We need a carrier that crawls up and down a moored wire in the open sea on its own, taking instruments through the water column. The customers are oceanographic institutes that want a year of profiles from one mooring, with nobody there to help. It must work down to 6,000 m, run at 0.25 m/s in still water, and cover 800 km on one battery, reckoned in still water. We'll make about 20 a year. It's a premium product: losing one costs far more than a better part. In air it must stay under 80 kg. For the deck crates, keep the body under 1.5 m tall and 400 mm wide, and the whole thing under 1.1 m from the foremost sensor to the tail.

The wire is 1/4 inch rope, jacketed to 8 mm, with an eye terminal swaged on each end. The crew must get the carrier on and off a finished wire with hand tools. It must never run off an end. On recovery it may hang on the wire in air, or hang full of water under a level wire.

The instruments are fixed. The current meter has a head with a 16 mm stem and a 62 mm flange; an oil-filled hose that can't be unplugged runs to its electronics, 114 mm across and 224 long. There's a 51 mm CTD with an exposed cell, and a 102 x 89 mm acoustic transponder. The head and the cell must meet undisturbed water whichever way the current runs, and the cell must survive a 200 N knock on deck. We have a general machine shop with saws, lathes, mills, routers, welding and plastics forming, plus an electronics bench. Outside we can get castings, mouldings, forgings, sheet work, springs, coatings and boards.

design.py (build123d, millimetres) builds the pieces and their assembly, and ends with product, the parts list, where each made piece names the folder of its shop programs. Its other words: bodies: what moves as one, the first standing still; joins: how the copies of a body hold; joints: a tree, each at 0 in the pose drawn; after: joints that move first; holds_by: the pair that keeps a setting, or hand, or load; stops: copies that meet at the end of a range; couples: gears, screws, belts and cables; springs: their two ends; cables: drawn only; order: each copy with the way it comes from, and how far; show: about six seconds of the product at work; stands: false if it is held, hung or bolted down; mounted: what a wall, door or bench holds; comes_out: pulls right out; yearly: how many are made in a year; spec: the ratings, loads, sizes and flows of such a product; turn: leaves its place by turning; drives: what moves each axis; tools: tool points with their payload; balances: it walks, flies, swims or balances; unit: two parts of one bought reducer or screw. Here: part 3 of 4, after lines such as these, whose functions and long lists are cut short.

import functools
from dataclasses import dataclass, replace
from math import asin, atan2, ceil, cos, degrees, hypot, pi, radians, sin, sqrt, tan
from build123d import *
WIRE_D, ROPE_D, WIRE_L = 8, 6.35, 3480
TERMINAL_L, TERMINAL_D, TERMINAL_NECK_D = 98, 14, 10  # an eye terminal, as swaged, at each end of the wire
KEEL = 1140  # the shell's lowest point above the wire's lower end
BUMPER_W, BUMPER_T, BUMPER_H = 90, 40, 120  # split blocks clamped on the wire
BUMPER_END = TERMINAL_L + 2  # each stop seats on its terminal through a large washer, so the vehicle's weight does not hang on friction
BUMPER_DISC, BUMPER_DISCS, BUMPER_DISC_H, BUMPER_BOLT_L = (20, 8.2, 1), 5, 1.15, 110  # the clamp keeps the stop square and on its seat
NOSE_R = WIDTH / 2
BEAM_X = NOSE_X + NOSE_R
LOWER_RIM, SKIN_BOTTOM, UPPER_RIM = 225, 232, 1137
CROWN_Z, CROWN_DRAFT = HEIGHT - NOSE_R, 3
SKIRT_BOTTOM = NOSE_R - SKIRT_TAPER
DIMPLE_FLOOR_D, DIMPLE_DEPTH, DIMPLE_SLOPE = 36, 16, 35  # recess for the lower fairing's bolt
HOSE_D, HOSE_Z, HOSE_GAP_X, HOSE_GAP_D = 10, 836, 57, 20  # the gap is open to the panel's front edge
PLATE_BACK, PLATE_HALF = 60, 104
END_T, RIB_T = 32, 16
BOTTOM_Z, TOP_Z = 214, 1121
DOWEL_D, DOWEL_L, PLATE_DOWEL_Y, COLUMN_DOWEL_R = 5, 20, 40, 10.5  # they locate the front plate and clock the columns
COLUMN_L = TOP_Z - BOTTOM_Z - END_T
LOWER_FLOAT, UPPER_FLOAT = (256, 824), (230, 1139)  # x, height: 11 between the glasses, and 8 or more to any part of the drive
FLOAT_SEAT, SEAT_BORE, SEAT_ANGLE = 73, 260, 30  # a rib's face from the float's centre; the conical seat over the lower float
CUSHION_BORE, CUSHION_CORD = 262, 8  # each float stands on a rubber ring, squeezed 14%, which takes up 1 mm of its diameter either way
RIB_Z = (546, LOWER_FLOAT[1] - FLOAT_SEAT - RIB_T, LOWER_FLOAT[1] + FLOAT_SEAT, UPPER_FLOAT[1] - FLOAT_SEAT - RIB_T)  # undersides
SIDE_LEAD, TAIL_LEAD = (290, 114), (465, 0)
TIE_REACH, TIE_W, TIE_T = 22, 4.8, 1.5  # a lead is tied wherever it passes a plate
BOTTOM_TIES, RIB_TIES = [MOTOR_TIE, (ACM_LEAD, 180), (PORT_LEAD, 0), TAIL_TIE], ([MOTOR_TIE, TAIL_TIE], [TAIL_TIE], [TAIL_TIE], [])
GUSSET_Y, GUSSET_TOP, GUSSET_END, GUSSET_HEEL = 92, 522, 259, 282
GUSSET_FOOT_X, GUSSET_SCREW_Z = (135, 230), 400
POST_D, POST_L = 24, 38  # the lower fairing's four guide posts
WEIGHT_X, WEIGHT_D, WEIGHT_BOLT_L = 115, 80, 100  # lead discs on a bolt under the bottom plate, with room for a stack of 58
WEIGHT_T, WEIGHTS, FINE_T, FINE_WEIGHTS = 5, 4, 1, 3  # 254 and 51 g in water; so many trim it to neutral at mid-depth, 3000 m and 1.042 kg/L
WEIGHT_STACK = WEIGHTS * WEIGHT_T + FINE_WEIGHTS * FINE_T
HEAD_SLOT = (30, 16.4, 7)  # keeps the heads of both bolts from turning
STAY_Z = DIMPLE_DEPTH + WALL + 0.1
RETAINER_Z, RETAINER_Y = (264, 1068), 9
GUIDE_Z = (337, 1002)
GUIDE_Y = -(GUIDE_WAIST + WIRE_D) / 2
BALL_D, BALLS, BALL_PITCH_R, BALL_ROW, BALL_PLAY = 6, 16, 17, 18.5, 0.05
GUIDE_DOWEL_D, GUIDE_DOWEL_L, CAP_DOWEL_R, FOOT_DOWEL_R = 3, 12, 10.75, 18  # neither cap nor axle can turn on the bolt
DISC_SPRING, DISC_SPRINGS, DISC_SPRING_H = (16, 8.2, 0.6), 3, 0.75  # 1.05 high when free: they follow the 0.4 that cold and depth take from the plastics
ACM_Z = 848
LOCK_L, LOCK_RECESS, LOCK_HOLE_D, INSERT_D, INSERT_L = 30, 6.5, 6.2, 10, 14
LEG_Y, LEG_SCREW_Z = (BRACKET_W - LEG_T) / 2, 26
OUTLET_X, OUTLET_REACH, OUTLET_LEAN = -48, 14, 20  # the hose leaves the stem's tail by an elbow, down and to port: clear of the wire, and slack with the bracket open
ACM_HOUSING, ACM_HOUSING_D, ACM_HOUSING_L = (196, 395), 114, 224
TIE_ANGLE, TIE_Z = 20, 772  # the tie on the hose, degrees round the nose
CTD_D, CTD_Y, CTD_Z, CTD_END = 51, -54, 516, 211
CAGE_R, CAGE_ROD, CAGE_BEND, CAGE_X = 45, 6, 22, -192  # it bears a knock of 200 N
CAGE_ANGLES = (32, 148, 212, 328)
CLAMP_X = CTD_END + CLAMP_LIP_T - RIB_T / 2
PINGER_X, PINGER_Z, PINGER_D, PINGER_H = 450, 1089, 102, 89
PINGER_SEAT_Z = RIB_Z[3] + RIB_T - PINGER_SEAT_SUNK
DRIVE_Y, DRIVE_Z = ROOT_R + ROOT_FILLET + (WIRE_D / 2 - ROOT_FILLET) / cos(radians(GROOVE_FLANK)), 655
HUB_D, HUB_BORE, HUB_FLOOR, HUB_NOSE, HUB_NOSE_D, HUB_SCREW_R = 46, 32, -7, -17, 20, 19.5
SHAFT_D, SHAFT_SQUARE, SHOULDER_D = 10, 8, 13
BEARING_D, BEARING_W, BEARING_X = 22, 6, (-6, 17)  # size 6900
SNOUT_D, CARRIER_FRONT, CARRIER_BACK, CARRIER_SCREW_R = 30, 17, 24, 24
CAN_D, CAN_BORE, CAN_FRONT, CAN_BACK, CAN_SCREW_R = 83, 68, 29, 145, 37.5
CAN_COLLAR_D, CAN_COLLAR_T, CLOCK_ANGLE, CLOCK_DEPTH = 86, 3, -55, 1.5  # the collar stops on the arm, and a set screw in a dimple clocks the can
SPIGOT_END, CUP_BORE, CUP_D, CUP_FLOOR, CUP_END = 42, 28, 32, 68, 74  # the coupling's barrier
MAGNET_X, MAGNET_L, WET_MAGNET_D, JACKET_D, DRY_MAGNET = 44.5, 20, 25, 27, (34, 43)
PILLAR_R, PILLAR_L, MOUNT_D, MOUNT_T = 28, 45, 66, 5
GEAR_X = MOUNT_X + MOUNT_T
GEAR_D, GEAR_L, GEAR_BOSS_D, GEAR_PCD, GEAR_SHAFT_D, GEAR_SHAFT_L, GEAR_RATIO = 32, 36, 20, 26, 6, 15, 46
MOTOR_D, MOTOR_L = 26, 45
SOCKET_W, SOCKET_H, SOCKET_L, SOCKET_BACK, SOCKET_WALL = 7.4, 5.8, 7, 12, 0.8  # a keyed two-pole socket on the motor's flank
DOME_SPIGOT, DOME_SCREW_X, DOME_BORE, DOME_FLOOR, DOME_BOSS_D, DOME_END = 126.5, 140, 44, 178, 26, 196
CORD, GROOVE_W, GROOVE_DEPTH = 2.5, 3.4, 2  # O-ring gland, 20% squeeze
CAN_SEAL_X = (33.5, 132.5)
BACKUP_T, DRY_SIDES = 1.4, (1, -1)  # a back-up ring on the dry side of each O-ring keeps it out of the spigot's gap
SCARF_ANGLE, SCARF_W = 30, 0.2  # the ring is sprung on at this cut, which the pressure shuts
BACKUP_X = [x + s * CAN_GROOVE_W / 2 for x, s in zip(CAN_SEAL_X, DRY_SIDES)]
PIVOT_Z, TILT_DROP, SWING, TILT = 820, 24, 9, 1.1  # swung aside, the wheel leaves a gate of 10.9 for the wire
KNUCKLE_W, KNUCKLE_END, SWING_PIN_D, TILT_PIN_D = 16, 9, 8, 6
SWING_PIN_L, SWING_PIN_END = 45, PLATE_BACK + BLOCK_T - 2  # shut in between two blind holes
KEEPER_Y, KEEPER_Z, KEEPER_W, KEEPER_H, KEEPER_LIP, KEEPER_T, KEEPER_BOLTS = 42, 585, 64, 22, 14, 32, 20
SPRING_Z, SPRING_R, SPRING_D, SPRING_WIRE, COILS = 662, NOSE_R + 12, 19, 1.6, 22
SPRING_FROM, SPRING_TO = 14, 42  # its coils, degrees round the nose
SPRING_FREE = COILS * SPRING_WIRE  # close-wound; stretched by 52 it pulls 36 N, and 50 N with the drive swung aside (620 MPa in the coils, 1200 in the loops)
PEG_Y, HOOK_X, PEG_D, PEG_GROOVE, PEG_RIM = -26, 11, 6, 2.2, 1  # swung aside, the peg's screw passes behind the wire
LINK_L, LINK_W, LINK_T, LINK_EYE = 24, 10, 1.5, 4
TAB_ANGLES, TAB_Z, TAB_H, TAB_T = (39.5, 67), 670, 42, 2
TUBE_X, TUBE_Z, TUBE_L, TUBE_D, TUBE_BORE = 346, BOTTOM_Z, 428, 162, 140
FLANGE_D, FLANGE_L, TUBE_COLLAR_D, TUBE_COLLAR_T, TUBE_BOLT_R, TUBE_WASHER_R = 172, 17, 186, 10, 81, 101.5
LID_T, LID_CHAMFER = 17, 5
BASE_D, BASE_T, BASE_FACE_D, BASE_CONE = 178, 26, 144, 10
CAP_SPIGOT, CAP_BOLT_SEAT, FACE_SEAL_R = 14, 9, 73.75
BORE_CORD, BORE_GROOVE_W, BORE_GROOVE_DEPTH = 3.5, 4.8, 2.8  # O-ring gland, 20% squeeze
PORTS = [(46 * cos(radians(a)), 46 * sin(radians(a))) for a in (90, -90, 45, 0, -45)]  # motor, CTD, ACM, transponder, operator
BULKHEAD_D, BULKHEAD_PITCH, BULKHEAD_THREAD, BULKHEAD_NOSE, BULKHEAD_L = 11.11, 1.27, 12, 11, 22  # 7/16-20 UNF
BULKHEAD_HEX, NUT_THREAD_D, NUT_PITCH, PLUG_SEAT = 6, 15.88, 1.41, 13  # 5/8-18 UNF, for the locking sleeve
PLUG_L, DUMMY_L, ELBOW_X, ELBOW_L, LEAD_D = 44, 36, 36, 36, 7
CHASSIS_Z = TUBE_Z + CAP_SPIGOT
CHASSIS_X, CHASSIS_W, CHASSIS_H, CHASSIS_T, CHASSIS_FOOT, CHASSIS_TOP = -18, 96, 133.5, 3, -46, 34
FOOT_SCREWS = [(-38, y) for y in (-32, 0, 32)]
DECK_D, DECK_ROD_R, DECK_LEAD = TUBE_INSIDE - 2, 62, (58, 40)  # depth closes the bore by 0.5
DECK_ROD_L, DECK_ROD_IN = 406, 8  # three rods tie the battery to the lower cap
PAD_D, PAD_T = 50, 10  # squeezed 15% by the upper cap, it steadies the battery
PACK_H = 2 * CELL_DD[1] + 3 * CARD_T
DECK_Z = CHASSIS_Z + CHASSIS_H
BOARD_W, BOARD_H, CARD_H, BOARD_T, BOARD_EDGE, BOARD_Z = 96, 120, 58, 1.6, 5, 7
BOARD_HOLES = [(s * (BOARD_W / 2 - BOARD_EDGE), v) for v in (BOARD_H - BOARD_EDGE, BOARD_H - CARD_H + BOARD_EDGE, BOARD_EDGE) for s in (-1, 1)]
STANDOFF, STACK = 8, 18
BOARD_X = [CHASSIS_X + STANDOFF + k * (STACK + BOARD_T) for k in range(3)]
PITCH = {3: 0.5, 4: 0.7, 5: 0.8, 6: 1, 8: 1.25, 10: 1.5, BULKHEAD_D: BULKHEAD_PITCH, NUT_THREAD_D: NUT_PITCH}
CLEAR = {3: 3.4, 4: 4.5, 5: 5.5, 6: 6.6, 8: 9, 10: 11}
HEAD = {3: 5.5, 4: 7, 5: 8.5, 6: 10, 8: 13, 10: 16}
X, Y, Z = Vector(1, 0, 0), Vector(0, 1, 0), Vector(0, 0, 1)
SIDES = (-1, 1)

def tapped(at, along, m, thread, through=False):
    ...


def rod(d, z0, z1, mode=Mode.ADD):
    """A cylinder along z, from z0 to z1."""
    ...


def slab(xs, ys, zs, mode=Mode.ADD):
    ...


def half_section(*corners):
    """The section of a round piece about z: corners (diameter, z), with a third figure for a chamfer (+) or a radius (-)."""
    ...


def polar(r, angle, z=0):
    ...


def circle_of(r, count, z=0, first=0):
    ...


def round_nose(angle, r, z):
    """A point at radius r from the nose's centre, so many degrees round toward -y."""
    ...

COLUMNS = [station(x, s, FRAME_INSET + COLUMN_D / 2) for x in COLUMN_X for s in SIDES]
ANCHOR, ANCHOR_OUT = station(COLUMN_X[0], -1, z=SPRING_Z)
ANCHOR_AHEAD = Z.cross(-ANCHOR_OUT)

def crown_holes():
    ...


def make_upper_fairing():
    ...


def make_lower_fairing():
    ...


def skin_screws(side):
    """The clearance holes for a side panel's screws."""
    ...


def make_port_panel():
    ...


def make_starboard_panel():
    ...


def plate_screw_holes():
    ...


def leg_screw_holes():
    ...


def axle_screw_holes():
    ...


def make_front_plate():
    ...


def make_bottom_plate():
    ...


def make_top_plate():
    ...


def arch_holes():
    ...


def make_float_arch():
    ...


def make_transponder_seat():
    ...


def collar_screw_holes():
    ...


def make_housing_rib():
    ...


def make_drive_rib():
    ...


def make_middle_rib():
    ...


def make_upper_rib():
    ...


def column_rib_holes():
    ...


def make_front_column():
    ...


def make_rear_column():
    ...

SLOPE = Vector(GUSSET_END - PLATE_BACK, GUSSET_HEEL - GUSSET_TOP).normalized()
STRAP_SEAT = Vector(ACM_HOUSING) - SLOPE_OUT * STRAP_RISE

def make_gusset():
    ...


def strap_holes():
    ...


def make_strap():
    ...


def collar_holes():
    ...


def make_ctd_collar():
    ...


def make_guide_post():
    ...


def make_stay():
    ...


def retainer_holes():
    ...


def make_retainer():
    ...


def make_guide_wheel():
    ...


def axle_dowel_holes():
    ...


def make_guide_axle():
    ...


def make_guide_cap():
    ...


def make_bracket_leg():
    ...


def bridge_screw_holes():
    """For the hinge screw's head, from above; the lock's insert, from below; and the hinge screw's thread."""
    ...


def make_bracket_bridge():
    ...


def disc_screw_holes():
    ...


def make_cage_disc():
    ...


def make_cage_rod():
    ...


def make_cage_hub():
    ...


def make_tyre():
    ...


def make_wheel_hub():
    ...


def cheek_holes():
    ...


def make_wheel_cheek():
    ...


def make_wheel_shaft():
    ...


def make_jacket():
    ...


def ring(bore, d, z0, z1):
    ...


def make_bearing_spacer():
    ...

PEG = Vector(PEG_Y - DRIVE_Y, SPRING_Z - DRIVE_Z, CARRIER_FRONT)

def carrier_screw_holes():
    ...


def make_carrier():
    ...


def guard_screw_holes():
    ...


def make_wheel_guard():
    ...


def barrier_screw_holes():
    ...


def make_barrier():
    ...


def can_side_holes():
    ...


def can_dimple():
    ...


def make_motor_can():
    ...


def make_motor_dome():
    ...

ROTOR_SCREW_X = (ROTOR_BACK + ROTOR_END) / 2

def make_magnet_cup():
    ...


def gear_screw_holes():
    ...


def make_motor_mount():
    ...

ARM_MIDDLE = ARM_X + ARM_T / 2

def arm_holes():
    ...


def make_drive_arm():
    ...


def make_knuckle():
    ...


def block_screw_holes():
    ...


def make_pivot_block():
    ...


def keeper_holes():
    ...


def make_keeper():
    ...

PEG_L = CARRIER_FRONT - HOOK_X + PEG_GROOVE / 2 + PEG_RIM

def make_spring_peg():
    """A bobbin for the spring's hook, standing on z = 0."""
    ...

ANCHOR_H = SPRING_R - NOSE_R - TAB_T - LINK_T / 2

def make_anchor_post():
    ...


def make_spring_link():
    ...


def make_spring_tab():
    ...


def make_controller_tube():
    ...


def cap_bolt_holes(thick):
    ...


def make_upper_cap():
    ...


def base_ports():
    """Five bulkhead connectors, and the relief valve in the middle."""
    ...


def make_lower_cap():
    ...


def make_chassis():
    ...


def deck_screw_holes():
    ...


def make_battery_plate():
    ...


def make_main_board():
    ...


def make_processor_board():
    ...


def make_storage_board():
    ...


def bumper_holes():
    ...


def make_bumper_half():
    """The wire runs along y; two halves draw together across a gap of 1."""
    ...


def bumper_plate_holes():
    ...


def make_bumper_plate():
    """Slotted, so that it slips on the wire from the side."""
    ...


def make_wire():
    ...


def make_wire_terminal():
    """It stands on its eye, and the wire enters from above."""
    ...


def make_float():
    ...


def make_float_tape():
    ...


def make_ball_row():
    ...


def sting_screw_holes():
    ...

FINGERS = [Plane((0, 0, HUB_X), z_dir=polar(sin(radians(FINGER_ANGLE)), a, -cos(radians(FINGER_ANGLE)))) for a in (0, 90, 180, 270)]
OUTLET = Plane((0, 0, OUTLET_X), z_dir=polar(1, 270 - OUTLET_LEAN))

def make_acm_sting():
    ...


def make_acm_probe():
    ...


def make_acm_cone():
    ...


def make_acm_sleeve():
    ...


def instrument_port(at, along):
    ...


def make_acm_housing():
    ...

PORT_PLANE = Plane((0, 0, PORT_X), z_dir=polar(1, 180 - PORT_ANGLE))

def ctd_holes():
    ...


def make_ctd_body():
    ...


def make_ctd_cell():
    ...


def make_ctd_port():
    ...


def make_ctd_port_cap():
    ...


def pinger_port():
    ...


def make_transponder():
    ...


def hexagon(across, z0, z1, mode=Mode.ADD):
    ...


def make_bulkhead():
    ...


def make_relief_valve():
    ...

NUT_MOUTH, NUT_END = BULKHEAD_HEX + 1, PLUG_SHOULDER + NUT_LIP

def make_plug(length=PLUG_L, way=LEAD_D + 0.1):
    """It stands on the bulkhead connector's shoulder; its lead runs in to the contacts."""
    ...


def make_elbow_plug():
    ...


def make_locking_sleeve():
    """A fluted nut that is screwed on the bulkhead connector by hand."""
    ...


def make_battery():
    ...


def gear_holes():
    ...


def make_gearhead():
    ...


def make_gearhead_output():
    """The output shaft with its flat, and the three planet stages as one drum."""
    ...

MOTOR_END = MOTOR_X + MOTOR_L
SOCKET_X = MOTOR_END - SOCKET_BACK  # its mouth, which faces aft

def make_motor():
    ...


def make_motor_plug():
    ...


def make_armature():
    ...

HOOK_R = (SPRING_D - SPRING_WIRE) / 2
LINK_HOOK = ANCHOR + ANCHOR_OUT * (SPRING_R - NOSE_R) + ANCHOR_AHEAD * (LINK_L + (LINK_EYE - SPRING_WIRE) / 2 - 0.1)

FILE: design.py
def make_spring():
    """Stretched round the nose, with a loop at each end; its origin lies on the wire."""
    small, steps = PEG_D / 2 + SPRING_WIRE / 2 + 0.05, 10
    path = [Vector(HOOK_X, PEG_Y + small * cos(radians(a)), small * sin(radians(a))) for a in range(-150, 100, 30)]
    path += [Vector(HOOK_X + 0.6, PEG_Y - 5, small + 0.5), Vector(HOOK_X + 0.2, PEG_Y - 11, HOOK_R - 1.2)]
    for k in range(COILS * steps - 2):
        turn = 2 * pi * k / steps + 0.5
        path.append(round_nose(SPRING_FROM + (SPRING_TO - SPRING_FROM) * k / (COILS * steps), SPRING_R + HOOK_R * sin(turn), HOOK_R * cos(turn)))
    centre = LINK_HOOK + ANCHOR_AHEAD * HOOK_R - Z * SPRING_Z
    path += [centre + ANCHOR_AHEAD * 1.5 - ANCHOR_OUT * (HOOK_R + 0.3) + Z * 1.2]
    path += [centre - (ANCHOR_AHEAD * cos(radians(a)) - ANCHOR_OUT * sin(radians(a))) * HOOK_R for a in range(-60, 170, 30)]
    coil, parts = Edge.make_spline(path), 2 * COILS + 6
    with BuildPart() as spring:
        with BuildSketch(Plane(coil @ 0, z_dir=coil % 0)):
            Circle(SPRING_WIRE / 2)
        sweep(path=Wire([coil.trim(k / parts, (k + 1) / parts) for k in range(parts)]))
    return spring.part


def make_hose_tie():
    """Its eye lies on z = 0 about the origin; the hose runs along x."""
    with BuildPart() as tie:
        with BuildSketch(Plane.YZ):
            with Locations((-13, HOSE_D / 2 + 1.5)):
                Circle(HOSE_D / 2 + 1.5)
                Circle(HOSE_D / 2, mode=Mode.SUBTRACT)
        extrude(amount=2.4, both=True)
        slab((-2.3, 2.3), (-12, 0), (0, 1.4))
        rod(9, 0, TIE_T)
        rod(CLEAR[4], 0, 2, Mode.SUBTRACT)
    return tie.part


def make_lead_tie():
    """Its eye lies on z = 0 about the origin; the lead runs along z."""
    with BuildPart() as tie:
        with BuildSketch():
            Circle(4.5)
            Rectangle(TIE_REACH, TIE_W, align=(Align.MAX, Align.CENTER))
            Circle(CLEAR[4] / 2, mode=Mode.SUBTRACT)
        extrude(amount=TIE_T)
        with Locations((-TIE_REACH, 0)):
            rod(LEAD_D + 2 * TIE_T, 0, TIE_W)
            rod(LEAD_D, 0, TIE_W, Mode.SUBTRACT)
    return tie.part


def shank(m, length, top=0):
    revolve(half_section((0, -length), (m, -length, min(0.12 * m, 0.6)), (m, top), (0, top)), Axis.Z)


KEY = {3: 2.5, 4: 3, 5: 4, 6: 5, 8: 6, 10: 8}


@functools.cache
def make_cap_screw(m, length):
    with BuildPart() as screw:
        shank(m, length)
        revolve(half_section((0, 0), (HEAD[m], 0), (HEAD[m], m, m / 12), (0, m)), Axis.Z)
        hexagon(KEY[m], 0.45 * m, m, Mode.SUBTRACT)
    return screw.part


@functools.cache
def make_flat_screw(m, length):
    with BuildPart() as screw:
        shank(m, length, -0.62 * m)
        revolve(half_section((0, -0.62 * m), (m, -0.62 * m), (2.24 * m, 0), (0, 0)), Axis.Z)
        hexagon(0.62 * m, -0.44 * m, 0, Mode.SUBTRACT)
    return screw.part


@functools.cache
def make_pan_screw(m, length):
    d, high = {3: (5.6, 2.4), 4: (8, 3.1), 5: (9.5, 3.7)}[m]
    with BuildPart() as screw:
        shank(m, length)
        revolve(half_section((0, 0), (d, 0), (d, high, -0.55 * high), (0, high)), Axis.Z)
        with Locations((0, 0, high)), PolarLocations(0, 2, angular_range=180):
            Box(0.9 * m, 0.18 * m, high, mode=Mode.SUBTRACT)
    return screw.part


@functools.cache
def make_hex_bolt(m, length):
    across, high = {6: (10, 4), 8: (13, 5.3), 10: (16, 6.4)}[m]
    with BuildPart() as bolt:
        shank(m, length)
        hexagon(across, 0, high)
    return bolt.part


def make_set_screw(m, length):
    with BuildPart() as screw:
        shank(m, length)
        hexagon(m / 2, -min(0.4 * length, m), 0, Mode.SUBTRACT)
    return screw.part


@functools.cache
def make_nut(m):
    across, high = {4: (7, 3.2), 5: (8, 4.7)}[m]
    with BuildPart() as nut:
        hexagon(across, 0, high)
        rod(m, 0, high, Mode.SUBTRACT)
    return nut.part


@functools.cache
def make_lock_nut(m):
    across, high, overall = {8: (13, 6.8, 9.2), 10: (16, 8.4, 11.4)}[m]
    with BuildPart() as nut:
        hexagon(across, 0, high)
        revolve(half_section((0, high), (0.94 * across, high), (0.8 * across, overall), (0, overall)), Axis.Z)
        rod(m, 0, overall, Mode.SUBTRACT)
    return nut.part


def make_disc_spring(sizes, height):
    """As fitted, about its middle; the inner edge is on top."""
    (d, bore, t), half = sizes, height / 2
    with BuildPart() as disc:
        revolve(half_section((d, -half), (d, t - half), (bore, half), (bore, half - t)), Axis.Z)
    return disc.part


def make_battery_pad():
    with BuildPart() as pad:
        rod(PAD_D, 0, PAD_T)
    return pad.part


@functools.cache
def make_standoff(length):
    with BuildPart() as standoff:
        hexagon(5.5, 0, length)
        shank(3, 6)
        rod(3, length - 7, length, Mode.SUBTRACT)
    return standoff.part


def make_pin(d, length):
    with BuildPart() as pin:
        rod(d, 0, length)
        chamfer(pin.edges().filter_by(GeomType.CIRCLE), d / 10)
    return pin.part


@functools.cache
def make_o_ring(bore, cord):
    with BuildPart() as seal:
        Torus((bore + cord) / 2, cord / 2)
    return seal.part


def make_backup_ring():
    with BuildPart() as backup:
        add(ring(CAN_BORE - 2 * GROOVE_DEPTH, CAN_BORE, -BACKUP_T / 2, BACKUP_T / 2))
        with Locations((CAN_BORE / 2, 0)):
            Box(4 * GROOVE_DEPTH, 4 * BACKUP_T, SCARF_W, rotation=(SCARF_ANGLE, 0, 0), mode=Mode.SUBTRACT)
    return backup.part


# ================================================================ Places
def spot(x, y=None, z=None):
    """A point of the vehicle, in the frame of the mooring."""
    return list((x if y is None else Vector(x, y, z)) + Z * KEEL)


def upright(x=0, y=0, z=0):
    return Location(spot(x, y, z))


def on_nose(y=0, z=0, x=0):
    """For pieces drawn with x across, y up and z aft."""
    return Location(Plane(spot(x, y, z), x_dir=Y, z_dir=X))


def facing(point, way, across=None):
    return Location(Plane(spot(point), x_dir=across, z_dir=way))


def seats(place, holes):
    """Where screws sit in these holes of a placed piece."""
    return [place * Location(Plane(h.at + h.along * (h.recess[1] if h.recess else h.sink / 2.3 * 0.03), z_dir=-h.along)) for h in holes]


FLIP = Rot(180, 0, 0)
NOSE, DRIVE, PIVOT, KEEPER = on_nose(), on_nose(DRIVE_Y, DRIVE_Z), on_nose(0, PIVOT_Z), on_nose(KEEPER_Y, KEEPER_Z)
ACM, CTD, COLLAR = on_nose(0, ACM_Z), on_nose(CTD_Y, CTD_Z), on_nose(CTD_Y, CTD_Z, CLAMP_X - RIB_T / 2)
GUIDES = [on_nose(GUIDE_Y, z) for z in GUIDE_Z]
RETAINERS = [upright(0, RETAINER_Y, z) for z in RETAINER_Z]
COLUMN_PLACES = [facing(centre + Z * (BOTTOM_Z + END_T), Z, normal) for centre, normal in COLUMNS]
GUSSETS = [facing(Vector(0, s * GUSSET_Y + RIB_T / 2, 0), -Y, X) for s in SIDES]
STRAPS = [g * Location(Plane(STRAP_SEAT, x_dir=SLOPE, z_dir=Z)) for g in GUSSETS]
SKIN, CROWN, PAN = upright(z=SKIN_BOTTOM), upright(z=CROWN_Z), upright(z=SKIRT_BOTTOM) * FLIP
BASE, LID, CHASSIS = upright(TUBE_X, 0, TUBE_Z), upright(TUBE_X, 0, TUBE_Z + TUBE_L) * FLIP, upright(TUBE_X, 0, CHASSIS_Z)
DECK = upright(TUBE_X, 0, DECK_Z)
BOARDS = [on_nose(0, CHASSIS_Z + BOARD_Z, TUBE_X + x) for x in BOARD_X]
WIRE_ENDS = [Location(), Pos(0, 0, WIRE_L) * FLIP]
BUMPER_PLATES = [p * Pos(0, 0, BUMPER_END + BUMPER_H) for p in WIRE_ENDS]
BUMPERS = [p * Rot(0, 0, a) * Rot(90, 0, 0) for p in BUMPER_PLATES for a in (0, 180)]
ARCH = facing(Vector(UPPER_FLOAT[0], RIB_T / 2, UPPER_FLOAT[1]), -Y, X)
AXLE_SEATS = seats(NOSE, axle_screw_holes())
HINGE_HEAD, LOCK_HEAD = seats(upright(z=ACM_Z), bridge_screw_holes()[:2])
HOSE_OUTLET = Plane(ACM * Location(OUTLET.offset(OUTLET_REACH)))
WEIGHT_SEAT = upright(WEIGHT_X, 0, BOTTOM_Z) * FLIP
BASE_PORTS = seats(BASE, base_ports())
ELBOWS = [  # motor, CTD and ACM; x is the way of each lead
    facing(Vector(DOME_END, DRIVE_Y, DRIVE_Z), X, Y),
    facing(Vector(CTD_END, CTD_Y, CTD_Z), X, -Y),
    facing(Vector(ACM_HOUSING[0], ACM_HOUSING_L / 2, ACM_HOUSING[1]), Y, Vector(1, 0, -1)),
]
PINGER_PORT = upright(*TAIL_LEAD, PINGER_Z) * FLIP
ANCHOR_PLACE = facing(ANCHOR + ANCHOR_OUT * (TAB_T + 0.05), ANCHOR_OUT, ANCHOR_AHEAD)
TIE = facing(round_nose(TIE_ANGLE, NOSE_R, TIE_Z + 13), polar(1, 180 + TIE_ANGLE), polar(1, 270 + TIE_ANGLE))
TIE_LEVELS = [(BOTTOM_Z + END_T, BOTTOM_TIES), *((z + RIB_T, ties) for z, ties in zip(RIB_Z, RIB_TIES))]
LEAD_TIE_PLACES = [upright(*way, z) * Rot(0, 0, bearing) * Pos(TIE_REACH, 0, 0) for z, ties in TIE_LEVELS for way, bearing in ties]
SKIN_SEATS, CROWN_SEATS = seats(SKIN, skin_screws(-1) + skin_screws(1)), seats(CROWN, crown_holes())
SHORT_SCREWS = [p for p in SKIN_SEATS + CROWN_SEATS if (p.position - Vector(spot(UPPER_FLOAT[0], 0, UPPER_FLOAT[1]))).length < NOSE_R + 5]  # beside the upper float's tape
SKIN_SCREWS, CROWN_SCREWS = ([p for p in places if p not in SHORT_SCREWS] for places in (SKIN_SEATS, CROWN_SEATS))
RIB_SCREWS = [s for place in COLUMN_PLACES for s in seats(place, column_rib_holes())]
DOME_SCREWS = seats(DRIVE, can_side_holes())
BUMPER_SCREWS = [s for place in BUMPERS[::2] for s in seats(place, bumper_holes())]
BUMPER_SPRINGS = [s * Pos(0, 0, 2 + (k + 0.5) * BUMPER_DISC_H) * Rot(180 * k, 0, 0) for k in range(BUMPER_DISCS) for s in BUMPER_SCREWS]
BUMPER_NUTS = [s * Pos(0, 0, -2 * BUMPER_T) * FLIP for s in BUMPER_SCREWS]
BUMPER_PLATE_SCREWS = [s for place in BUMPER_PLATES for s in seats(place, bumper_plate_holes())]
TUBE_WASHERS = [BASE * Pos(p) * FLIP for p in circle_of(TUBE_WASHER_R, 4, 0, 45)]
TIE_RODS = [DECK * Pos(p) for p in circle_of(DECK_ROD_R, 3)]
CLOCK_SCREW = seats(DRIVE, [can_dimple()])[0]
PACK_TOP = 2 * CHASSIS_T + PACK_H

if __name__ == "__main__":
    retainer, wheel, axle, cap, balls = make_retainer(), make_guide_wheel(), make_guide_axle(), make_guide_cap(), make_ball_row()
    front_column, rear_column, gusset, strap, post = make_front_column(), make_rear_column(), make_gusset(), make_strap(), make_guide_post()
    glass, tape, leg, probe, cage_rod, bumper = make_float(), make_float_tape(), make_bracket_leg(), make_acm_probe(), make_cage_rod(), make_bumper_half()
    bulkhead, plug, elbow, locking_sleeve, lead_tie, battery_plate = make_bulkhead(), make_plug(), make_elbow_plug(), make_locking_sleeve(), make_lead_tie(), make_battery_plate()
    weight, fine_weight, tie_rod = ring(CLEAR[10], WEIGHT_D, 0, WEIGHT_T), ring(CLEAR[10], WEIGHT_D, 0, FINE_T), make_set_screw(5, DECK_ROD_L)
    washer_8, washer_10, bumper_plate, terminal = ring(8.4, 24, 0, 2), ring(10.5, 30, 0, 2.5), make_bumper_plate(), make_wire_terminal()
    disc_spring, bumper_spring = make_disc_spring(DISC_SPRING, DISC_SPRING_H), make_disc_spring(BUMPER_DISC, BUMPER_DISC_H)
    dowel, guide_dowel = Pos(0, 0, -DOWEL_L / 2) * make_pin(DOWEL_D, DOWEL_L), Pos(0, 0, -GUIDE_DOWEL_L / 2) * make_pin(GUIDE_DOWEL_D, GUIDE_DOWEL_L)
    inner_ring, outer_ring = ring(SHAFT_D, 14, 0, BEARING_W), ring(14.1, BEARING_D, 0, BEARING_W)
    assembly = Compound(children=[
        Location() * make_wire(),  # Mooring wire-1
        *[p * terminal for p in WIRE_ENDS],  # Wire terminal

        *[p * Pos(0, 0, TERMINAL_L) * washer_8 for p in WIRE_ENDS],  # Terminal washer
        *[p * bumper for p in BUMPERS],  # Bumper half
        *[p * washer_8 for p in BUMPER_SCREWS + BUMPER_NUTS],  # Bumper washer
        *[p * bumper_spring for p in BUMPER_SPRINGS],  # Bumper spring
        *[p * Pos(0, 0, 2 + BUMPER_DISCS * BUMPER_DISC_H) * make_cap_screw(8, BUMPER_BOLT_L) for p in BUMPER_SCREWS],  # Bumper screw
        *[p * Pos(0, 0, 2) * make_lock_nut(8) for p in BUMPER_NUTS],  # Bumper nut
        *[p * bumper_plate for p in BUMPER_PLATES],  # Bumper plate
        *[p * make_flat_screw(8, 45) for p in BUMPER_PLATE_SCREWS],  # Bumper plate screw

        NOSE * make_front_plate(),  # Front plate-1
        upright(z=BOTTOM_Z) * make_bottom_plate(),  # Bottom plate-1
        upright(z=RIB_Z[0]) * make_housing_rib(),  # Housing rib-1
        upright(z=RIB_Z[1]) * make_drive_rib(),  # Drive rib-1
        upright(z=RIB_Z[2]) * make_middle_rib(),  # Middle rib-1
        upright(z=RIB_Z[3]) * make_upper_rib(),  # Upper rib-1
        upright(z=TOP_Z) * make_top_plate(),  # Top plate-1
        *[p * front_column for p in COLUMN_PLACES[:2]],  # Front column
        *[p * rear_column for p in COLUMN_PLACES[2:]],  # Rear column
        *[p * Pos(-COLUMN_DOWEL_R, 0, 0) * dowel for p in COLUMN_PLACES],  # Column dowel
        *[on_nose(s * PLATE_DOWEL_Y, RIB_Z[0] + RIB_T / 2, PLATE_BACK) * dowel for s in SIDES],  # Plate dowel
        *[p * Pos(0, 0, -END_T - POST_L) * post for p in COLUMN_PLACES],  # Guide post
        *[p * Pos(0, 0, -END_T - POST_L) * FLIP * make_cap_screw(8, 90) for p in COLUMN_PLACES],  # Post screw
        *[p * Pos(0, 0, COLUMN_L + END_T) * make_hex_bolt(8, 50) for p in COLUMN_PLACES],  # Column bolt
        *[p * make_flat_screw(5, 45) for p in RIB_SCREWS],  # Rib screw
        *[p * make_cap_screw(6, 35) for p in seats(NOSE, plate_screw_holes()[:-2])],  # Plate screw
        *[p * make_cap_screw(6, 30) for p in seats(NOSE, plate_screw_holes()[-2:])],  # Short plate screw
        *[p * gusset for p in GUSSETS],  # Gusset
        *[upright(x, s * GUSSET_Y, BOTTOM_Z) * FLIP * make_cap_screw(6, 50) for s in SIDES for x in GUSSET_FOOT_X],  # Gusset screw
        *[p * strap for p in STRAPS],  # Strap
        *[s * make_cap_screw(6, 35) for p in STRAPS for s in seats(p, strap_holes())],  # Strap screw
        *[upright(x, 0, z) * glass for x, z in (LOWER_FLOAT, UPPER_FLOAT)],  # Glass float
        *[upright(x, 0, z) * tape for x, z in (LOWER_FLOAT, UPPER_FLOAT)],  # Float tape
        *[upright(x, 0, z - FLOAT_SEAT - CUSHION_CORD / 2) * make_o_ring(CUSHION_BORE, CUSHION_CORD) for x, z in (LOWER_FLOAT, UPPER_FLOAT)],  # Float cushion
        ARCH * make_float_arch(),  # Float arch-1
        *[p * make_cap_screw(6, 70) for p in seats(ARCH, arch_holes())],  # Arch screw
        upright(BEAM_X, 0, STAY_Z) * make_stay(),  # Fairing stay-1
        upright(BEAM_X, 0, BOTTOM_Z + END_T - HEAD_SLOT[2]) * make_hex_bolt(10, 45),  # Stay bolt-1
        upright(WEIGHT_X, 0, BOTTOM_Z + END_T - HEAD_SLOT[2]) * make_hex_bolt(10, WEIGHT_BOLT_L),  # Weight bolt-1
        *[WEIGHT_SEAT * Pos(0, 0, k * FINE_T) * fine_weight for k in range(FINE_WEIGHTS)],  # Fine trim weight
        *[WEIGHT_SEAT * Pos(0, 0, FINE_WEIGHTS * FINE_T + k * WEIGHT_T) * weight for k in range(WEIGHTS)],  # Trim weight
        WEIGHT_SEAT * Pos(0, 0, WEIGHT_STACK) * washer_10,  # Weight washer-1
        WEIGHT_SEAT * Pos(0, 0, WEIGHT_STACK + 2.5) * make_lock_nut(10),  # Weight nut-1

        SKIN * make_port_panel(),  # Port panel-1
        SKIN * make_starboard_panel(),  # Starboard panel-1
        *[p * make_pan_screw(5, 14) for p in SKIN_SCREWS],  # Skin screw
        CROWN * make_upper_fairing(),  # Upper fairing-1
        *[p * make_pan_screw(5, 14) for p in CROWN_SCREWS],  # Fairing screw
        *[p * make_pan_screw(5, 12) for p in SHORT_SCREWS],  # Short skin screw
        PAN * make_lower_fairing(),  # Lower fairing-1
        upright(BEAM_X, 0, DIMPLE_DEPTH) * FLIP * washer_10,  # Fairing washer-1
        upright(BEAM_X, 0, DIMPLE_DEPTH - 2.5) * FLIP * make_cap_screw(10, 30),  # Fairing bolt-1

        *[p * retainer for p in RETAINERS],  # Retainer
        *[s * make_cap_screw(8, 90) for p in RETAINERS for s in seats(p, retainer_holes())],  # Retainer screw
        *[p * wheel for p in GUIDES],  # Guide wheel
        *[p * axle for p in GUIDES],  # Guide axle
        *[p * cap for p in GUIDES],  # Guide cap
        *[p * Pos(0, 0, s * BALL_ROW) * balls for p in GUIDES for s in SIDES],  # Ball row
        *[p * Pos(h.at) * guide_dowel for p in GUIDES for h in axle_dowel_holes()],  # Guide dowel
        *[p * washer_8 for p in AXLE_SEATS],  # Axle washer
        *[p * Pos(0, 0, 2 + (k + 0.5) * DISC_SPRING_H) * Rot(180 * k, 0, 0) * disc_spring for p in AXLE_SEATS for k in range(DISC_SPRINGS)],  # Disc spring
        *[p * Pos(0, 0, 2 + DISC_SPRINGS * DISC_SPRING_H) * make_hex_bolt(8, 80) for p in AXLE_SEATS],  # Axle bolt

        *[facing(Vector(0, s * LEG_Y, ACM_Z), -Y, X) * leg for s in SIDES],  # Bracket leg
        *[p * make_cap_screw(6, 45) for p in seats(NOSE, leg_screw_holes())],  # Leg screw
        upright(z=ACM_Z) * make_bracket_bridge(),  # Bracket bridge-1
        HINGE_HEAD * make_cap_screw(4, 75),  # Bracket screw-1
        LOCK_HEAD * ring(6, INSERT_D, -INSERT_L, 0),  # Lock insert-1
        LOCK_HEAD * make_cap_screw(6, LOCK_L),  # Lock screw-1
        ACM * make_acm_sting(),  # ACM sting-1
        *[ACM * Location(f) * probe for f in FINGERS],  # ACM probe
        ACM * make_acm_cone(),  # ACM cone-1
        ACM * make_acm_sleeve(),  # ACM sleeve-1
        *[p * make_cap_screw(6, 20) for p in seats(ACM, sting_screw_holes())],  # Sting screw
        facing(Vector(ACM_HOUSING[0], 0, ACM_HOUSING[1]), -Y, X) * make_acm_housing(),  # ACM housing-1
        TIE * make_hose_tie(),  # Hose tie-1
        TIE * Pos(0, 0, TIE_T) * make_pan_screw(4, 12),  # Tie screw-1

        CTD * make_ctd_body(),  # CTD body-1
        CTD * make_ctd_cell(),  # CTD cell-1
        CTD * Location(PORT_PLANE) * make_ctd_port(),  # CTD pressure port-1
        CTD * Location(PORT_PLANE) * make_ctd_port_cap(),  # CTD port cap-1
        CTD * make_cage_disc(),  # Cage disc-1
        *[p * make_flat_screw(4, 10) for p in seats(CTD, disc_screw_holes())],  # Disc screw
        *[CTD * Rot(0, 0, a) * cage_rod for a in CAGE_ANGLES],  # Cage rod
        CTD * Pos(0, 0, CAGE_X) * FLIP * make_cage_hub(),  # Cage hub-1
        COLLAR * make_ctd_collar(),  # CTD collar-1
        seats(COLLAR, collar_holes()[2:3])[0] * make_cap_screw(5, 30),  # Pinch screw-1
        *[p * make_cap_screw(6, 35) for p in seats(upright(z=RIB_Z[0]), collar_screw_holes())],  # Collar screw
        upright(PINGER_X, 0, PINGER_Z) * make_transponder(),  # Transponder-1
        upright(PINGER_X, 0, PINGER_SEAT_Z) * make_transponder_seat(),  # Transponder seat-1
        facing(Vector(PINGER_X + PINGER_D / 2 + 16, 0, TOP_Z + END_T / 2), X) * make_set_screw(8, 16),  # Transponder screw-1

        PIVOT * make_pivot_block(),  # Pivot block-1
        *[p * make_cap_screw(6, 40) for p in seats(PIVOT, block_screw_holes())],  # Block screw
        PIVOT * Pos(0, 0, SWING_PIN_END - SWING_PIN_L - 0.25) * make_pin(SWING_PIN_D, SWING_PIN_L),  # Swing pin-1
        PIVOT * make_knuckle(),  # Knuckle-1
        facing(Vector(ARM_MIDDLE, -16, PIVOT_Z - TILT_DROP), Y) * make_pin(TILT_PIN_D, 32),  # Tilt pin-1
        PIVOT * Pos(0, -TILT_DROP, ARM_MIDDLE + TILT_PIN_D / 2 + 5) * make_set_screw(4, 5),  # Knuckle screw-1
        PIVOT * make_drive_arm(),  # Drive arm-1
        seats(PIVOT, arm_holes()[1:2])[0] * make_cap_screw(5, 30),  # Clamp screw-1
        CLOCK_SCREW * Pos(0, 0, 12 - CLOCK_DEPTH) * make_set_screw(4, 12),  # Clock screw-1
        KEEPER * make_keeper(),  # Keeper-1
        *[p * make_cap_screw(6, 45) for p in seats(KEEPER, keeper_holes())],  # Keeper screw

        DRIVE * make_motor_can(),  # Motor can-1
        DRIVE * make_motor_dome(),  # Motor dome-1
        *[p * make_flat_screw(3, 12) for p in DOME_SCREWS],  # Dome screw
        DRIVE * make_barrier(),  # Barrier-1
        *[p * make_flat_screw(3, 12) for p in seats(DRIVE, barrier_screw_holes())],  # Barrier screw
        *[DRIVE * Pos(0, 0, x) * make_o_ring(CAN_BORE - 2 * GROOVE_DEPTH, CORD) for x in CAN_SEAL_X],  # Motor seal
        *[DRIVE * Pos(0, 0, x) * make_backup_ring() for x in BACKUP_X],  # Back-up ring
        *[DRIVE * Pos(p) * make_standoff(PILLAR_L) for p in circle_of(PILLAR_R, 3, SPIGOT_END)],  # Motor pillar
        DRIVE * make_motor_mount(),  # Motor mount-1
        *[DRIVE * Pos(p) * make_cap_screw(3, 10) for p in circle_of(PILLAR_R, 3, GEAR_X)],  # Mount screw
        *[p * make_flat_screw(3, 10) for p in seats(DRIVE, gear_screw_holes())],  # Gearhead screw
        DRIVE * make_gearhead(),  # Gearhead-1
        DRIVE * make_gearhead_output(),  # Gearhead output-1
        DRIVE * make_motor(),  # Motor-1
        DRIVE * make_motor_plug(),  # Motor plug-1
        DRIVE * make_armature(),  # Armature-1
        DRIVE * make_magnet_cup(),  # Magnet cup-1
        DRIVE * Location(Plane((GEAR_SHAFT_D / 2 - 0.5 + 6, 0, ROTOR_SCREW_X), z_dir=X)) * make_set_screw(3, 6),  # Cup screw-1
        DRIVE * ring(*DRY_MAGNET, MAGNET_X + 0.5, MAGNET_X + 0.5 + MAGNET_L),  # Dry magnet-1
        DRIVE * ring(SHAFT_D, WET_MAGNET_D, MAGNET_X, MAGNET_X + MAGNET_L),  # Wet magnet-1
        DRIVE * make_jacket(),  # Magnet jacket-1
        DRIVE * make_wheel_shaft(),  # Wheel shaft-1
        DRIVE * make_carrier(),  # Bearing carrier-1
        *[p * make_flat_screw(4, 14) for p in seats(DRIVE, carrier_screw_holes())],  # Carrier screw
        *[DRIVE * Pos(0, 0, x) * outer_ring for x in BEARING_X],  # Bearing outer ring
        *[DRIVE * Pos(0, 0, x) * inner_ring for x in BEARING_X],  # Bearing inner ring
        DRIVE * make_bearing_spacer(),  # Bearing spacer-1
        DRIVE * ring(SHAFT_D + 0.1, SHOULDER_D, HUB_FLOOR, BEARING_X[0]),  # Shim-1
        DRIVE * make_wheel_hub(),  # Wheel hub-1
        DRIVE * make_tyre(),  # Tyre-1
        DRIVE * make_wheel_cheek(),  # Wheel cheek-1
        *[p * make_flat_screw(3, 10) for p in seats(DRIVE, cheek_holes())],  # Cheek screw
        DRIVE * Pos(0, 0, HUB_NOSE) * FLIP * ring(4.3, 12, 0, 1),  # Wheel washer-1
        DRIVE * Pos(0, 0, HUB_NOSE - 1) * FLIP * make_cap_screw(4, 10),  # Wheel screw-1
        DRIVE * make_wheel_guard(),  # Wheel guard-1
        *[p * make_flat_screw(4, 20) for p in seats(DRIVE, guard_screw_holes())],  # Guard screw
        DRIVE * Pos(PEG) * FLIP * make_spring_peg(),  # Spring peg-1
        DRIVE * Pos(PEG.X, PEG.Y, CARRIER_FRONT - PEG_L) * FLIP * make_pan_screw(4, 20),  # Peg screw-1
        DRIVE * Pos(PEG.X, PEG.Y, CARRIER_BACK) * make_nut(4),  # Peg nut-1
        upright(z=SPRING_Z) * make_spring(),  # Tension spring-1
        upright(z=TAB_Z - TAB_H / 2) * make_spring_tab(),  # Spring tab-1
        ANCHOR_PLACE * make_anchor_post(),  # Anchor post-1
        ANCHOR_PLACE * Pos(0, 0, ANCHOR_H) * make_spring_link(),  # Spring link-1
        ANCHOR_PLACE * Pos(0, 0, ANCHOR_H + LINK_T) * make_pan_screw(5, 30),  # Anchor screw-1

        BASE * make_controller_tube(),  # Controller tube-1
        *[p * washer_8 for p in TUBE_WASHERS],  # Tube washer
        *[p * Pos(0, 0, 2) * make_cap_screw(8, 30) for p in TUBE_WASHERS],  # Tube screw
        BASE * make_lower_cap(),  # Lower cap-1
        LID * make_upper_cap(),  # Upper cap-1
        *[p * make_cap_screw(4, 16) for p in seats(BASE, cap_bolt_holes(BASE_T)) + seats(LID, cap_bolt_holes(LID_T))],  # Cap screw
        *[p * Pos(0, 0, CAP_SPIGOT / 2) * make_o_ring(134, BORE_CORD) for p in (BASE, LID)],  # Bore seal
        *[p * Pos(0, 0, CORD / 2 - GROOVE_DEPTH) * make_o_ring(2 * FACE_SEAL_R - CORD, CORD) for p in (BASE, LID)],  # Face seal
        BASE_PORTS[5] * make_relief_valve(),  # Relief valve-1
        *[p * bulkhead for p in (*BASE_PORTS[:5], PINGER_PORT, *ELBOWS)],  # Bulkhead connector
        *[p * plug for p in (*BASE_PORTS[:4], PINGER_PORT)],  # Straight plug
        BASE_PORTS[4] * make_plug(DUMMY_L, 0),  # Dummy plug-1
        *[p * locking_sleeve for p in (*BASE_PORTS[:5], PINGER_PORT)],  # Locking sleeve
        *[p * elbow for p in ELBOWS],  # Elbow plug
        *[p * locking_sleeve for p in ELBOWS],  # Elbow sleeve
        *[p * lead_tie for p in LEAD_TIE_PLACES],  # Lead tie
        *[p * Pos(0, 0, TIE_T) * make_pan_screw(4, 12) for p in LEAD_TIE_PLACES],  # Tie screw
        CHASSIS * make_chassis(),  # Chassis-1
        *[CHASSIS * Pos(x, y, CHASSIS_T) * make_cap_screw(4, 10) for x, y in FOOT_SCREWS],  # Chassis screw
        *[BOARDS[0] * Pos(u, v, -STANDOFF) * make_standoff(STANDOFF) for u, v in BOARD_HOLES],  # Board standoff
        BOARDS[0] * make_main_board(),  # Main board-1
        BOARDS[1] * make_processor_board(),  # Processor board-1
        BOARDS[2] * make_storage_board(),  # Storage board-1
        *[p * Pos(u, v, BOARD_T) * make_standoff(STACK) for p in BOARDS[:2] for u, v in BOARD_HOLES[:4]],  # Stack standoff
        *[BOARDS[2 if k < 4 else 0] * Pos(u, v, BOARD_T) * make_pan_screw(3, 6) for k, (u, v) in enumerate(BOARD_HOLES)],  # Board screw
        *[DECK * Pos(0, 0, z) * battery_plate for z in (0, PACK_TOP - CHASSIS_T)],  # Battery plate
        *[p * make_flat_screw(3, 6) for p in seats(DECK, deck_screw_holes())],  # Deck screw
        DECK * Pos(0, 0, CHASSIS_T) * make_battery(),  # Battery pack-1
        DECK * Pos(0, 0, PACK_TOP) * make_battery_pad(),  # Battery pad-1
        *[p * Pos(0, 0, DECK_ROD_L - DECK_ROD_IN - CHASSIS_H) * tie_rod for p in TIE_RODS],  # Battery rod
        *[p * Pos(0, 0, z) * make_nut(5) for z in (-4.7, PACK_TOP) for p in TIE_RODS],  # Battery nut
    ])


# ================================================================ Product
def some(name, first, last=None):
    """Copies first to last of a piece; with one figure, all up to it."""
    return [f"{name}-{k}" for k in (range(1, first + 1) if last is None else range(first, last + 1))]


def made(name, material, finish):
    return {name: {"folder": name.lower().replace(" ", "_"), "material": material, "finish": finish}}


def all_made(material, finish, *names):
    return {k: v for name in names for k, v in made(name, material, finish).items()}


def bought(what, material, finish, grams=None, threads=()):
    return {"bought": what, "material": material, "finish": finish, **({"grams": grams} if grams else {}), **({"threads": list(threads)} if threads else {})}


def female(holes):
    return [{"male": False, "d": h.tap, "pitch": PITCH[h.tap], "from": list(h.at), "to": list(h.at + h.along * h.thread)} for h in holes]


def male(d, length, top=0):
    return {"male": True, "d": d, "pitch": PITCH[d], "from": [0, 0, top], "to": [0, 0, top - length]}


def standoff(length):
    threads = [male(3, 6), *female([tapped((0, 0, length), -Z, 3, 7)])]
    return bought(f"hexagon standoff M3 x {length}, male-female", "aluminium", "aluminium", threads=threads)


def put(copies, way=None, travel=60, **more):
    step = {"put": [copies] if isinstance(copies, str) else list(copies), **more}
    return step if way is None else {**step, "from": [round(v, 4) for v in way], "travel": travel}


def each(name, places, travel=50):
    """Screws that come each along its own axis."""
    return [put(f"{name}-{k + 1}", Plane(p).z_dir, travel) for k, p in enumerate(places)]


def group(name, *steps):
    return {"group": name, "steps": list(steps)}


def lead(d, finish, *points):
    """Points are (x, y, height, direction), on the frame unless a body is named first."""
    through = [(p[0], p[1:]) if isinstance(p[0], str) else ("frame", p) for p in points]
    return {"d": d, "finish": finish, "through": [[body, spot(*p[:3]), list(Vector(p[3]).normalized())] for body, p in through]}


def under_cap(k, way, across):
    """From plug k down, round in the lower fairing and up through the bottom plate at way."""
    x, y, z = TUBE_X + PORTS[k][0], PORTS[k][1], TUBE_Z - BASE_T - PLUG_L
    reach = Vector(way[0] - x, way[1] - y)
    return [(x, y, z + PLUG_L - BULKHEAD_L, -Z), (x, y, z, -Z), ((x + way[0]) / 2, (y + way[1]) / 2, z - across, reach), (*way, z + 10, Z), (*way, BOTTOM_Z + END_T + 10, Z)]


def into_elbow(k, body="frame"):
    return [(body, *((ELBOWS[k] * Pos(x, 0, ELBOW_X)).position - Z * KEEL), -Plane(ELBOWS[k]).x_dir) for x in (ELBOW_L + 1, 0)]

def on_board(level, u, v, height=9):
    return TUBE_X + BOARD_X[level] + BOARD_T + height, u, CHASSIS_Z + BOARD_Z + v


def to_port(k, socket, cores):
    """The cores from a bulkhead connector's tail to the pins of its socket on the main board."""
    (u, v), wires = SOCKETS[socket], []
    for n, (colour, p) in enumerate(zip(CORE_COLOURS, circle_of(1.5, cores, 0, -90))):
        x, y, pin = TUBE_X + PORTS[k][0] + p.X, PORTS[k][1] + p.Y, u + 2.5 * (n - (cores - 1) / 2)
        aft, _, z = on_board(0, pin, v, 18)
        turn = [(aft, y, z, X), (aft + abs(pin - y) / 2, (y + pin) / 2, z, Y * (pin - y))] if x < aft else []  # from a port beside the board, they turn back into the plug
        wires.append(lead(1.4, colour, (x, y, TUBE_Z - BASE_T + BULKHEAD_THREAD, Z), (x, y, CHASSIS_Z + 1, Z), *turn, (aft, pin, z, -X), (*on_board(0, pin, v, 7), -X)))
    return wires


def from_battery(side, colour):
    """One pole of the pack, through the lower battery plate to its pin on the main board."""
    hole, (u, v) = X * TUBE_X + polar(*DECK_LEAD) + Y * 2 * side, SOCKETS["battery"]
    return lead(2, colour, (hole.X, hole.Y, DECK_Z + CHASSIS_T + 1, -Z), (hole.X, hole.Y, DECK_Z - 50, -Z), (*on_board(0, u + 2 * side, v, 26), -X), (*on_board(0, u + 2 * side, v, 11), -X))


def motor_core(side, colour):
    """One core of the dome's pigtail: 110 long, so that the plug goes in with the dome off; it lies in a turn round the motor."""
    r, x = (MOTOR_D + SOCKET_H) / 2 + 1.2 + 0.7 * side, MOTOR_END - 3 + 0.5 * side

    def at(point, way):
        return "drive unit", point.Z, DRIVE_Y + point.X, DRIVE_Z + point.Y, (way.Z, way.X, way.Y)

    turn = [at(polar(r, a, x), polar(1, a + 90)) for a in (125, 185, 245, 305, 350)]
    tail = [at(polar(10, 35 + 4 * side, MOTOR_END + 2), -polar(1, 0)), at(Vector(0, 1.5 * side, DOME_END - BULKHEAD_THREAD), Z)]
    return lead(1.2, colour, at(Vector(1.25 * side, (MOTOR_D + SOCKET_H) / 2, SOCKET_X + 3), Z), *turn, *tail)


WHITE, YELLOW, BLACK, TITANIUM = "#eef0ec plastic", "#f0c80f plastic", "black plastic", "#77777a titanium"
CORE_COLOURS = ("red plastic", "black plastic", "white plastic", "green plastic")
PE, POM, TI, A4 = "HDPE", "acetal (POM)", "titanium grade 2", "stainless steel 316"
# The pressure housings are turned from certified titanium grade 5 (Ti-6Al-4V, yield 830 MPa), rated 600 bar and proof-tested to 750; grade 2 would yield and must not be used.
HOUSINGS = ("Motor can", "Motor dome", "Barrier", "Controller tube", "Lower cap", "Upper cap")
HOUSING_GRADE = "titanium grade 5"
HOUSING_STOCK = {  # stock is ordered by "grade"; "material" only names the nearest on the shop's list, which has no grade 5
    "grade": f"{HOUSING_GRADE} (Ti-6Al-4V), certified, yield 830 MPa or more",
    "note": "order and cut this grade only: the material word is the shop's machining class; proof-test the closed housing to 750 bar",
}
GEARMOTOR = "DC motor 26 mm, precious-metal brushes, with planetary gearbox 32 mm 46:1, 12 V, 0.45 N m continuous, wound for 93 rpm at 0.17 N m on 10.8 V"
ACM_UNIT, CTD_UNIT = "acoustic current meter head, four paths, 6000 m", "CTD sensor with inductive cell, 12 V 20 mA, 7000 m"
ELBOW_UNIT = "moulded underwater plug, right-angle, keyed, 5 A, with a captive locking sleeve 5/8-18"
NUT_THREAD = [{**male(NUT_THREAD_D, PLUG_SEAT + 2 - NUT_MOUTH, PLUG_SEAT + 2), "male": False}]
FLOAT_UNIT = "glass flotation sphere 305 mm, sealed and taped, 6700 m"
SPRING = f"extension spring {SPRING_D} x {SPRING_WIRE}, {COILS} coils, free body length {SPRING_FREE:.0f}, 0.57 N/mm, initial tension 6.5 N, 36 N as fitted"
BEARING = "BEARING 6900"  # polymer rings and glass balls, flushed by the sea
STEEL_SCREWS = {
    "Bumper screw": f"ISO4762 M8x{BUMPER_BOLT_L}", "Bumper nut": "ISO7040 M8", "Bumper plate screw": "ISO10642 M8x45", "Weight bolt": "ISO4017 M10x100", "Weight nut": "ISO7040 M10",
    "Column dowel": "ISO2338 5x20", "Plate dowel": "ISO2338 5x20", "Guide dowel": "ISO2338 3x12", "Arch screw": "ISO4762 M6x70", "Clock screw": "ISO4026 M4x12",
    "Post screw": "ISO4762 M8x90", "Column bolt": "ISO4017 M8x50", "Rib screw": "ISO10642 M5x45", "Gusset screw": "ISO4762 M6x50",
    "Strap screw": "ISO4762 M6x35", "Stay bolt": "ISO4017 M10x45", "Fairing bolt": "ISO4762 M10x30", "Axle bolt": "ISO4017 M8x80", "Leg screw": "ISO4762 M6x45",
    "Sting screw": "ISO4762 M6x20", "Disc screw": "ISO10642 M4x10", "Collar screw": "ISO4762 M6x35", "Transponder screw": "ISO4026 M8x16", "Block screw": "ISO4762 M6x40",
    "Clamp screw": "ISO4762 M5x30", "Pinch screw": "ISO4762 M5x30", "Keeper screw": "ISO4762 M6x45", "Dome screw": "ISO10642 M3x12", "Barrier screw": "ISO10642 M3x12", "Mount screw": "ISO4762 M3x10",
    "Gearhead screw": "ISO10642 M3x10", "Cup screw": "ISO4026 M3x6", "Carrier screw": "ISO10642 M4x14", "Cheek screw": "ISO10642 M3x10", "Wheel screw": "ISO4762 M4x10",
    "Peg screw": "ISO7045 M4x20", "Peg nut": "ISO4032 M4", "Tube screw": "ISO4762 M8x30", "Cap screw": "ISO4762 M4x16", "Chassis screw": "ISO4762 M4x10", "Board screw": "ISO7045 M3x6",
    "Deck screw": "ISO10642 M3x6", "Battery rod": f"ROD M5x{DECK_ROD_L}", "Battery nut": "ISO4032 M5", "Bracket screw": "ISO4762 M4x75", "Swing pin": "ISO2338 8x45", "Tilt pin": "ISO2338 6x32",
    "Knuckle screw": "ISO4026 M4x5", "Guard screw": "ISO10642 M4x20", "Anchor screw": "ISO7045 M5x30", "Lock screw": f"ISO4762 M6x{LOCK_L}",
}
NYLON_SCREWS = {
    "Plate screw": "ISO4762 M6x35", "Short plate screw": "ISO4762 M6x30", "Skin screw": "ISO7045 M5x14", "Fairing screw": "ISO7045 M5x14",
    "Short skin screw": "ISO7045 M5x12", "Retainer screw": "ISO4762 M8x90", "Tie screw": "ISO7045 M4x12",
}
PIECES = {
    **all_made(PE, WHITE, "Front plate", "Bottom plate", "Top plate", "Housing rib", "Drive rib", "Middle rib", "Upper rib", "Front column", "Rear column", "Guide post",
               "Gusset", "Strap", "Fairing stay", "Retainer", "Bracket leg", "Bracket bridge", "CTD collar", "Wheel guard", "Float arch", "Transponder seat"),
    **all_made(PE, YELLOW, "Port panel", "Starboard panel", "Upper fairing", "Lower fairing"),
    **all_made(PE, BLACK, "Bumper half", "Bumper plate"),
    **all_made(POM, WHITE, "Guide wheel", "Pivot block", "Drive arm", "Keeper", "Anchor post", "Spring tab"),
    **all_made(POM, BLACK, "Guide axle", "Guide cap", "Wheel cheek"),
    **all_made(POM, "dark grey plastic", "Bearing carrier"),
    **all_made(TI, "#f0c80f paint", "Cage disc", "Cage rod", "Cage hub"),
    **all_made(TI, TITANIUM, "Wheel shaft", "Magnet jacket", "Bearing spacer", "Spring peg", "Spring link", "Wheel hub", "Knuckle"),
    **{name: {**piece, **HOUSING_STOCK} for name, piece in all_made(TI, TITANIUM, *HOUSINGS).items()},
    **all_made("TPU", "black rubber", "Tyre"),
    **all_made("free-cutting steel 11SMnPb30", "zinc steel", "Magnet cup"),
    **all_made("aluminium 6061-T6", "aluminium", "Motor mount"),
    **all_made("aluminium 5052-H32", "aluminium", "Chassis", "Battery plate"),
    **all_made("FR4", "green", "Main board", "Processor board", "Storage board"),
    **{name: bought(what, A4, "stainless steel") for name, what in STEEL_SCREWS.items()},
    **{name: bought(what, "PA6", WHITE) for name, what in NYLON_SCREWS.items()},
    "Mooring wire": bought("wire rope 1/4 inch, jacketed to 8 mm", "steel in a polyethylene jacket", BLACK, 605),
    "Wire terminal": bought("swaged eye terminal for jacketed 1/4 inch wire rope, sealed, proof-loaded to 12 kN", A4, "stainless steel"),
    "Glass float": bought(FLOAT_UNIT, "glass", "clear", 5200),
    "Float tape": bought(FLOAT_UNIT, "PVC", BLACK, 90),
    "Float cushion": bought("rubber ring 262 x 8, 40 Shore A", "rubber EPDM", "black rubber", 48),
    "Trim weight": bought("cast lead trim disc 80 x 5", "lead", "dark grey paint", 279),
    "Fine trim weight": bought("lead trim disc 80 x 1", "lead", "dark grey paint", 56),
    "Ball row": bought("ball cage with 16 polyamide-imide balls of 6 mm", "polyamide-imide", "#8a6a2a plastic", 3),
    "ACM sting": bought(ACM_UNIT, "titanium", "stainless steel", 420),
    "ACM probe": bought(ACM_UNIT, "urethane", BLACK, 22),
    "ACM cone": bought(ACM_UNIT, "urethane", BLACK, 35),
    "ACM sleeve": bought(ACM_UNIT, "PVC", YELLOW, 3),
    "ACM housing": bought("current meter electronics with compass and tilt sensor, 12 V 15 mA, 6000 m", "titanium", TITANIUM, 4100, female([instrument_port((0, 0, -ACM_HOUSING_L / 2), Z)])),
    "CTD body": bought(CTD_UNIT, "titanium", "stainless steel", 1250, female(ctd_holes())),
    "CTD cell": bought(CTD_UNIT, "ceramic", WHITE, 130),
    "CTD pressure port": bought(CTD_UNIT, "acetal", BLACK, 35),
    "CTD port cap": bought(CTD_UNIT, "acetal", WHITE, 2),
    "Transponder": bought("acoustic transponder 12 kHz, 12 V, 0.2 mA listening, with its own back-up cell, 6000 m", "titanium and urethane", BLACK, 1400, female([pinger_port()])),
    "Hose tie": bought("cable tie 4.8 x 200, screw eye M4", "PA6", WHITE, 1),
    "Gearhead": bought(GEARMOTOR, "steel", "steel", 110, female(gear_holes())),
    "Gearhead output": bought(GEARMOTOR, "steel", "steel", 50),
    "Motor": bought(GEARMOTOR, "steel", "blackened steel", 90),
    "Armature": bought(GEARMOTOR, "copper", "copper", 25),
    "Motor plug": bought("keyed two-pole plug, 2.5 mm pitch, 3 A", "PA6", WHITE, 1),
    "Dry magnet": bought("ring magnet 43 x 34 x 20, six poles, neodymium", "neodymium", "nickel", 82),
    "Wet magnet": bought("ring magnet 25 x 10 x 20, six poles, samarium-cobalt", "samarium-cobalt", "nickel", 68),
    "Bearing outer ring": bought(BEARING, "acetal", WHITE, 2),
    "Bearing inner ring": bought(BEARING, "acetal", WHITE, 1),
    "Lock insert": bought("key-locking thread insert M6, self-locking, outside M10 x 14", A4, "stainless steel", 5, [male(INSERT_D, INSERT_L), *female([tapped((0, 0, 0), -Z, 6, INSERT_L)])]),
    "Shim": bought("shim ring 10 x 13 x 1", TI, TITANIUM),
    "Wheel washer": bought("large washer ISO 7093 M4", A4, "stainless steel"),
    **{name: bought("large washer ISO 7093 M8", A4, "stainless steel") for name in ("Tube washer", "Axle washer", "Bumper washer", "Terminal washer")},
    **{name: bought("large washer ISO 7093 M10", A4, "stainless steel") for name in ("Fairing washer", "Weight washer")},
    "Disc spring": {**bought("disc spring DIN 2093 B, 16 x 8.2 x 0.6, 410 N", "nickel alloy 718", "stainless steel", 0.7), "flexible": True},
    "Bumper spring": bought("disc spring 20 x 8.2 x 1, free height 1.55, 1250 N", "nickel alloy 718", "stainless steel", 2.1),
    "Motor seal": bought("ORING 64x2.5", "rubber NBR", "black rubber"),
    "Back-up ring": {**bought("back-up ring 64 x 68 x 1.4, scarf-cut, glass-filled PTFE, 1000 bar static", "PTFE", WHITE, 1), "flexible": True},
    "Bore seal": bought("ORING 134x3.5", "rubber NBR", "black rubber"),
    "Face seal": bought("ORING 145x2.5", "rubber NBR", "black rubber"),
    "Tension spring": {**bought(SPRING, "cobalt-nickel spring alloy MP35N", "stainless steel", 22), "flexible": True},
    "Motor pillar": standoff(PILLAR_L),
    "Board standoff": standoff(STANDOFF),
    "Stack standoff": standoff(STACK),
    "Relief valve": bought("pressure relief valve 7/16-20, with its O-ring", "titanium", TITANIUM, 20, [male(BULKHEAD_D, BULKHEAD_THREAD)]),
    "Bulkhead connector": bought("underwater bulkhead connector 7/16-20, keyed, 5 A, with its O-ring and a 5/8-18 locking thread", "glass-reinforced epoxy", "#5a4a22 plastic", 16,
                                 [male(BULKHEAD_D, BULKHEAD_THREAD), male(NUT_THREAD_D, PLUG_SEAT - BULKHEAD_HEX, PLUG_SEAT)]),
    "Straight plug": bought("moulded underwater plug, keyed, 5 A", "rubber CR", "black rubber", 10),
    "Elbow plug": bought(ELBOW_UNIT, "rubber CR", "black rubber", 14),
    "Elbow sleeve": bought(ELBOW_UNIT, "acetal", "red plastic", 5, NUT_THREAD),
    "Locking sleeve": bought("locking sleeve 5/8-18 for an underwater plug", "acetal", "red plastic", 5, NUT_THREAD),
    "Lead tie": bought("cable tie 4.8 x 100, with a right-angle screw eye M4", "PA6", WHITE, 1),
    "Dummy plug": bought("dummy plug for an underwater connector", "rubber CR", "black rubber", 6),
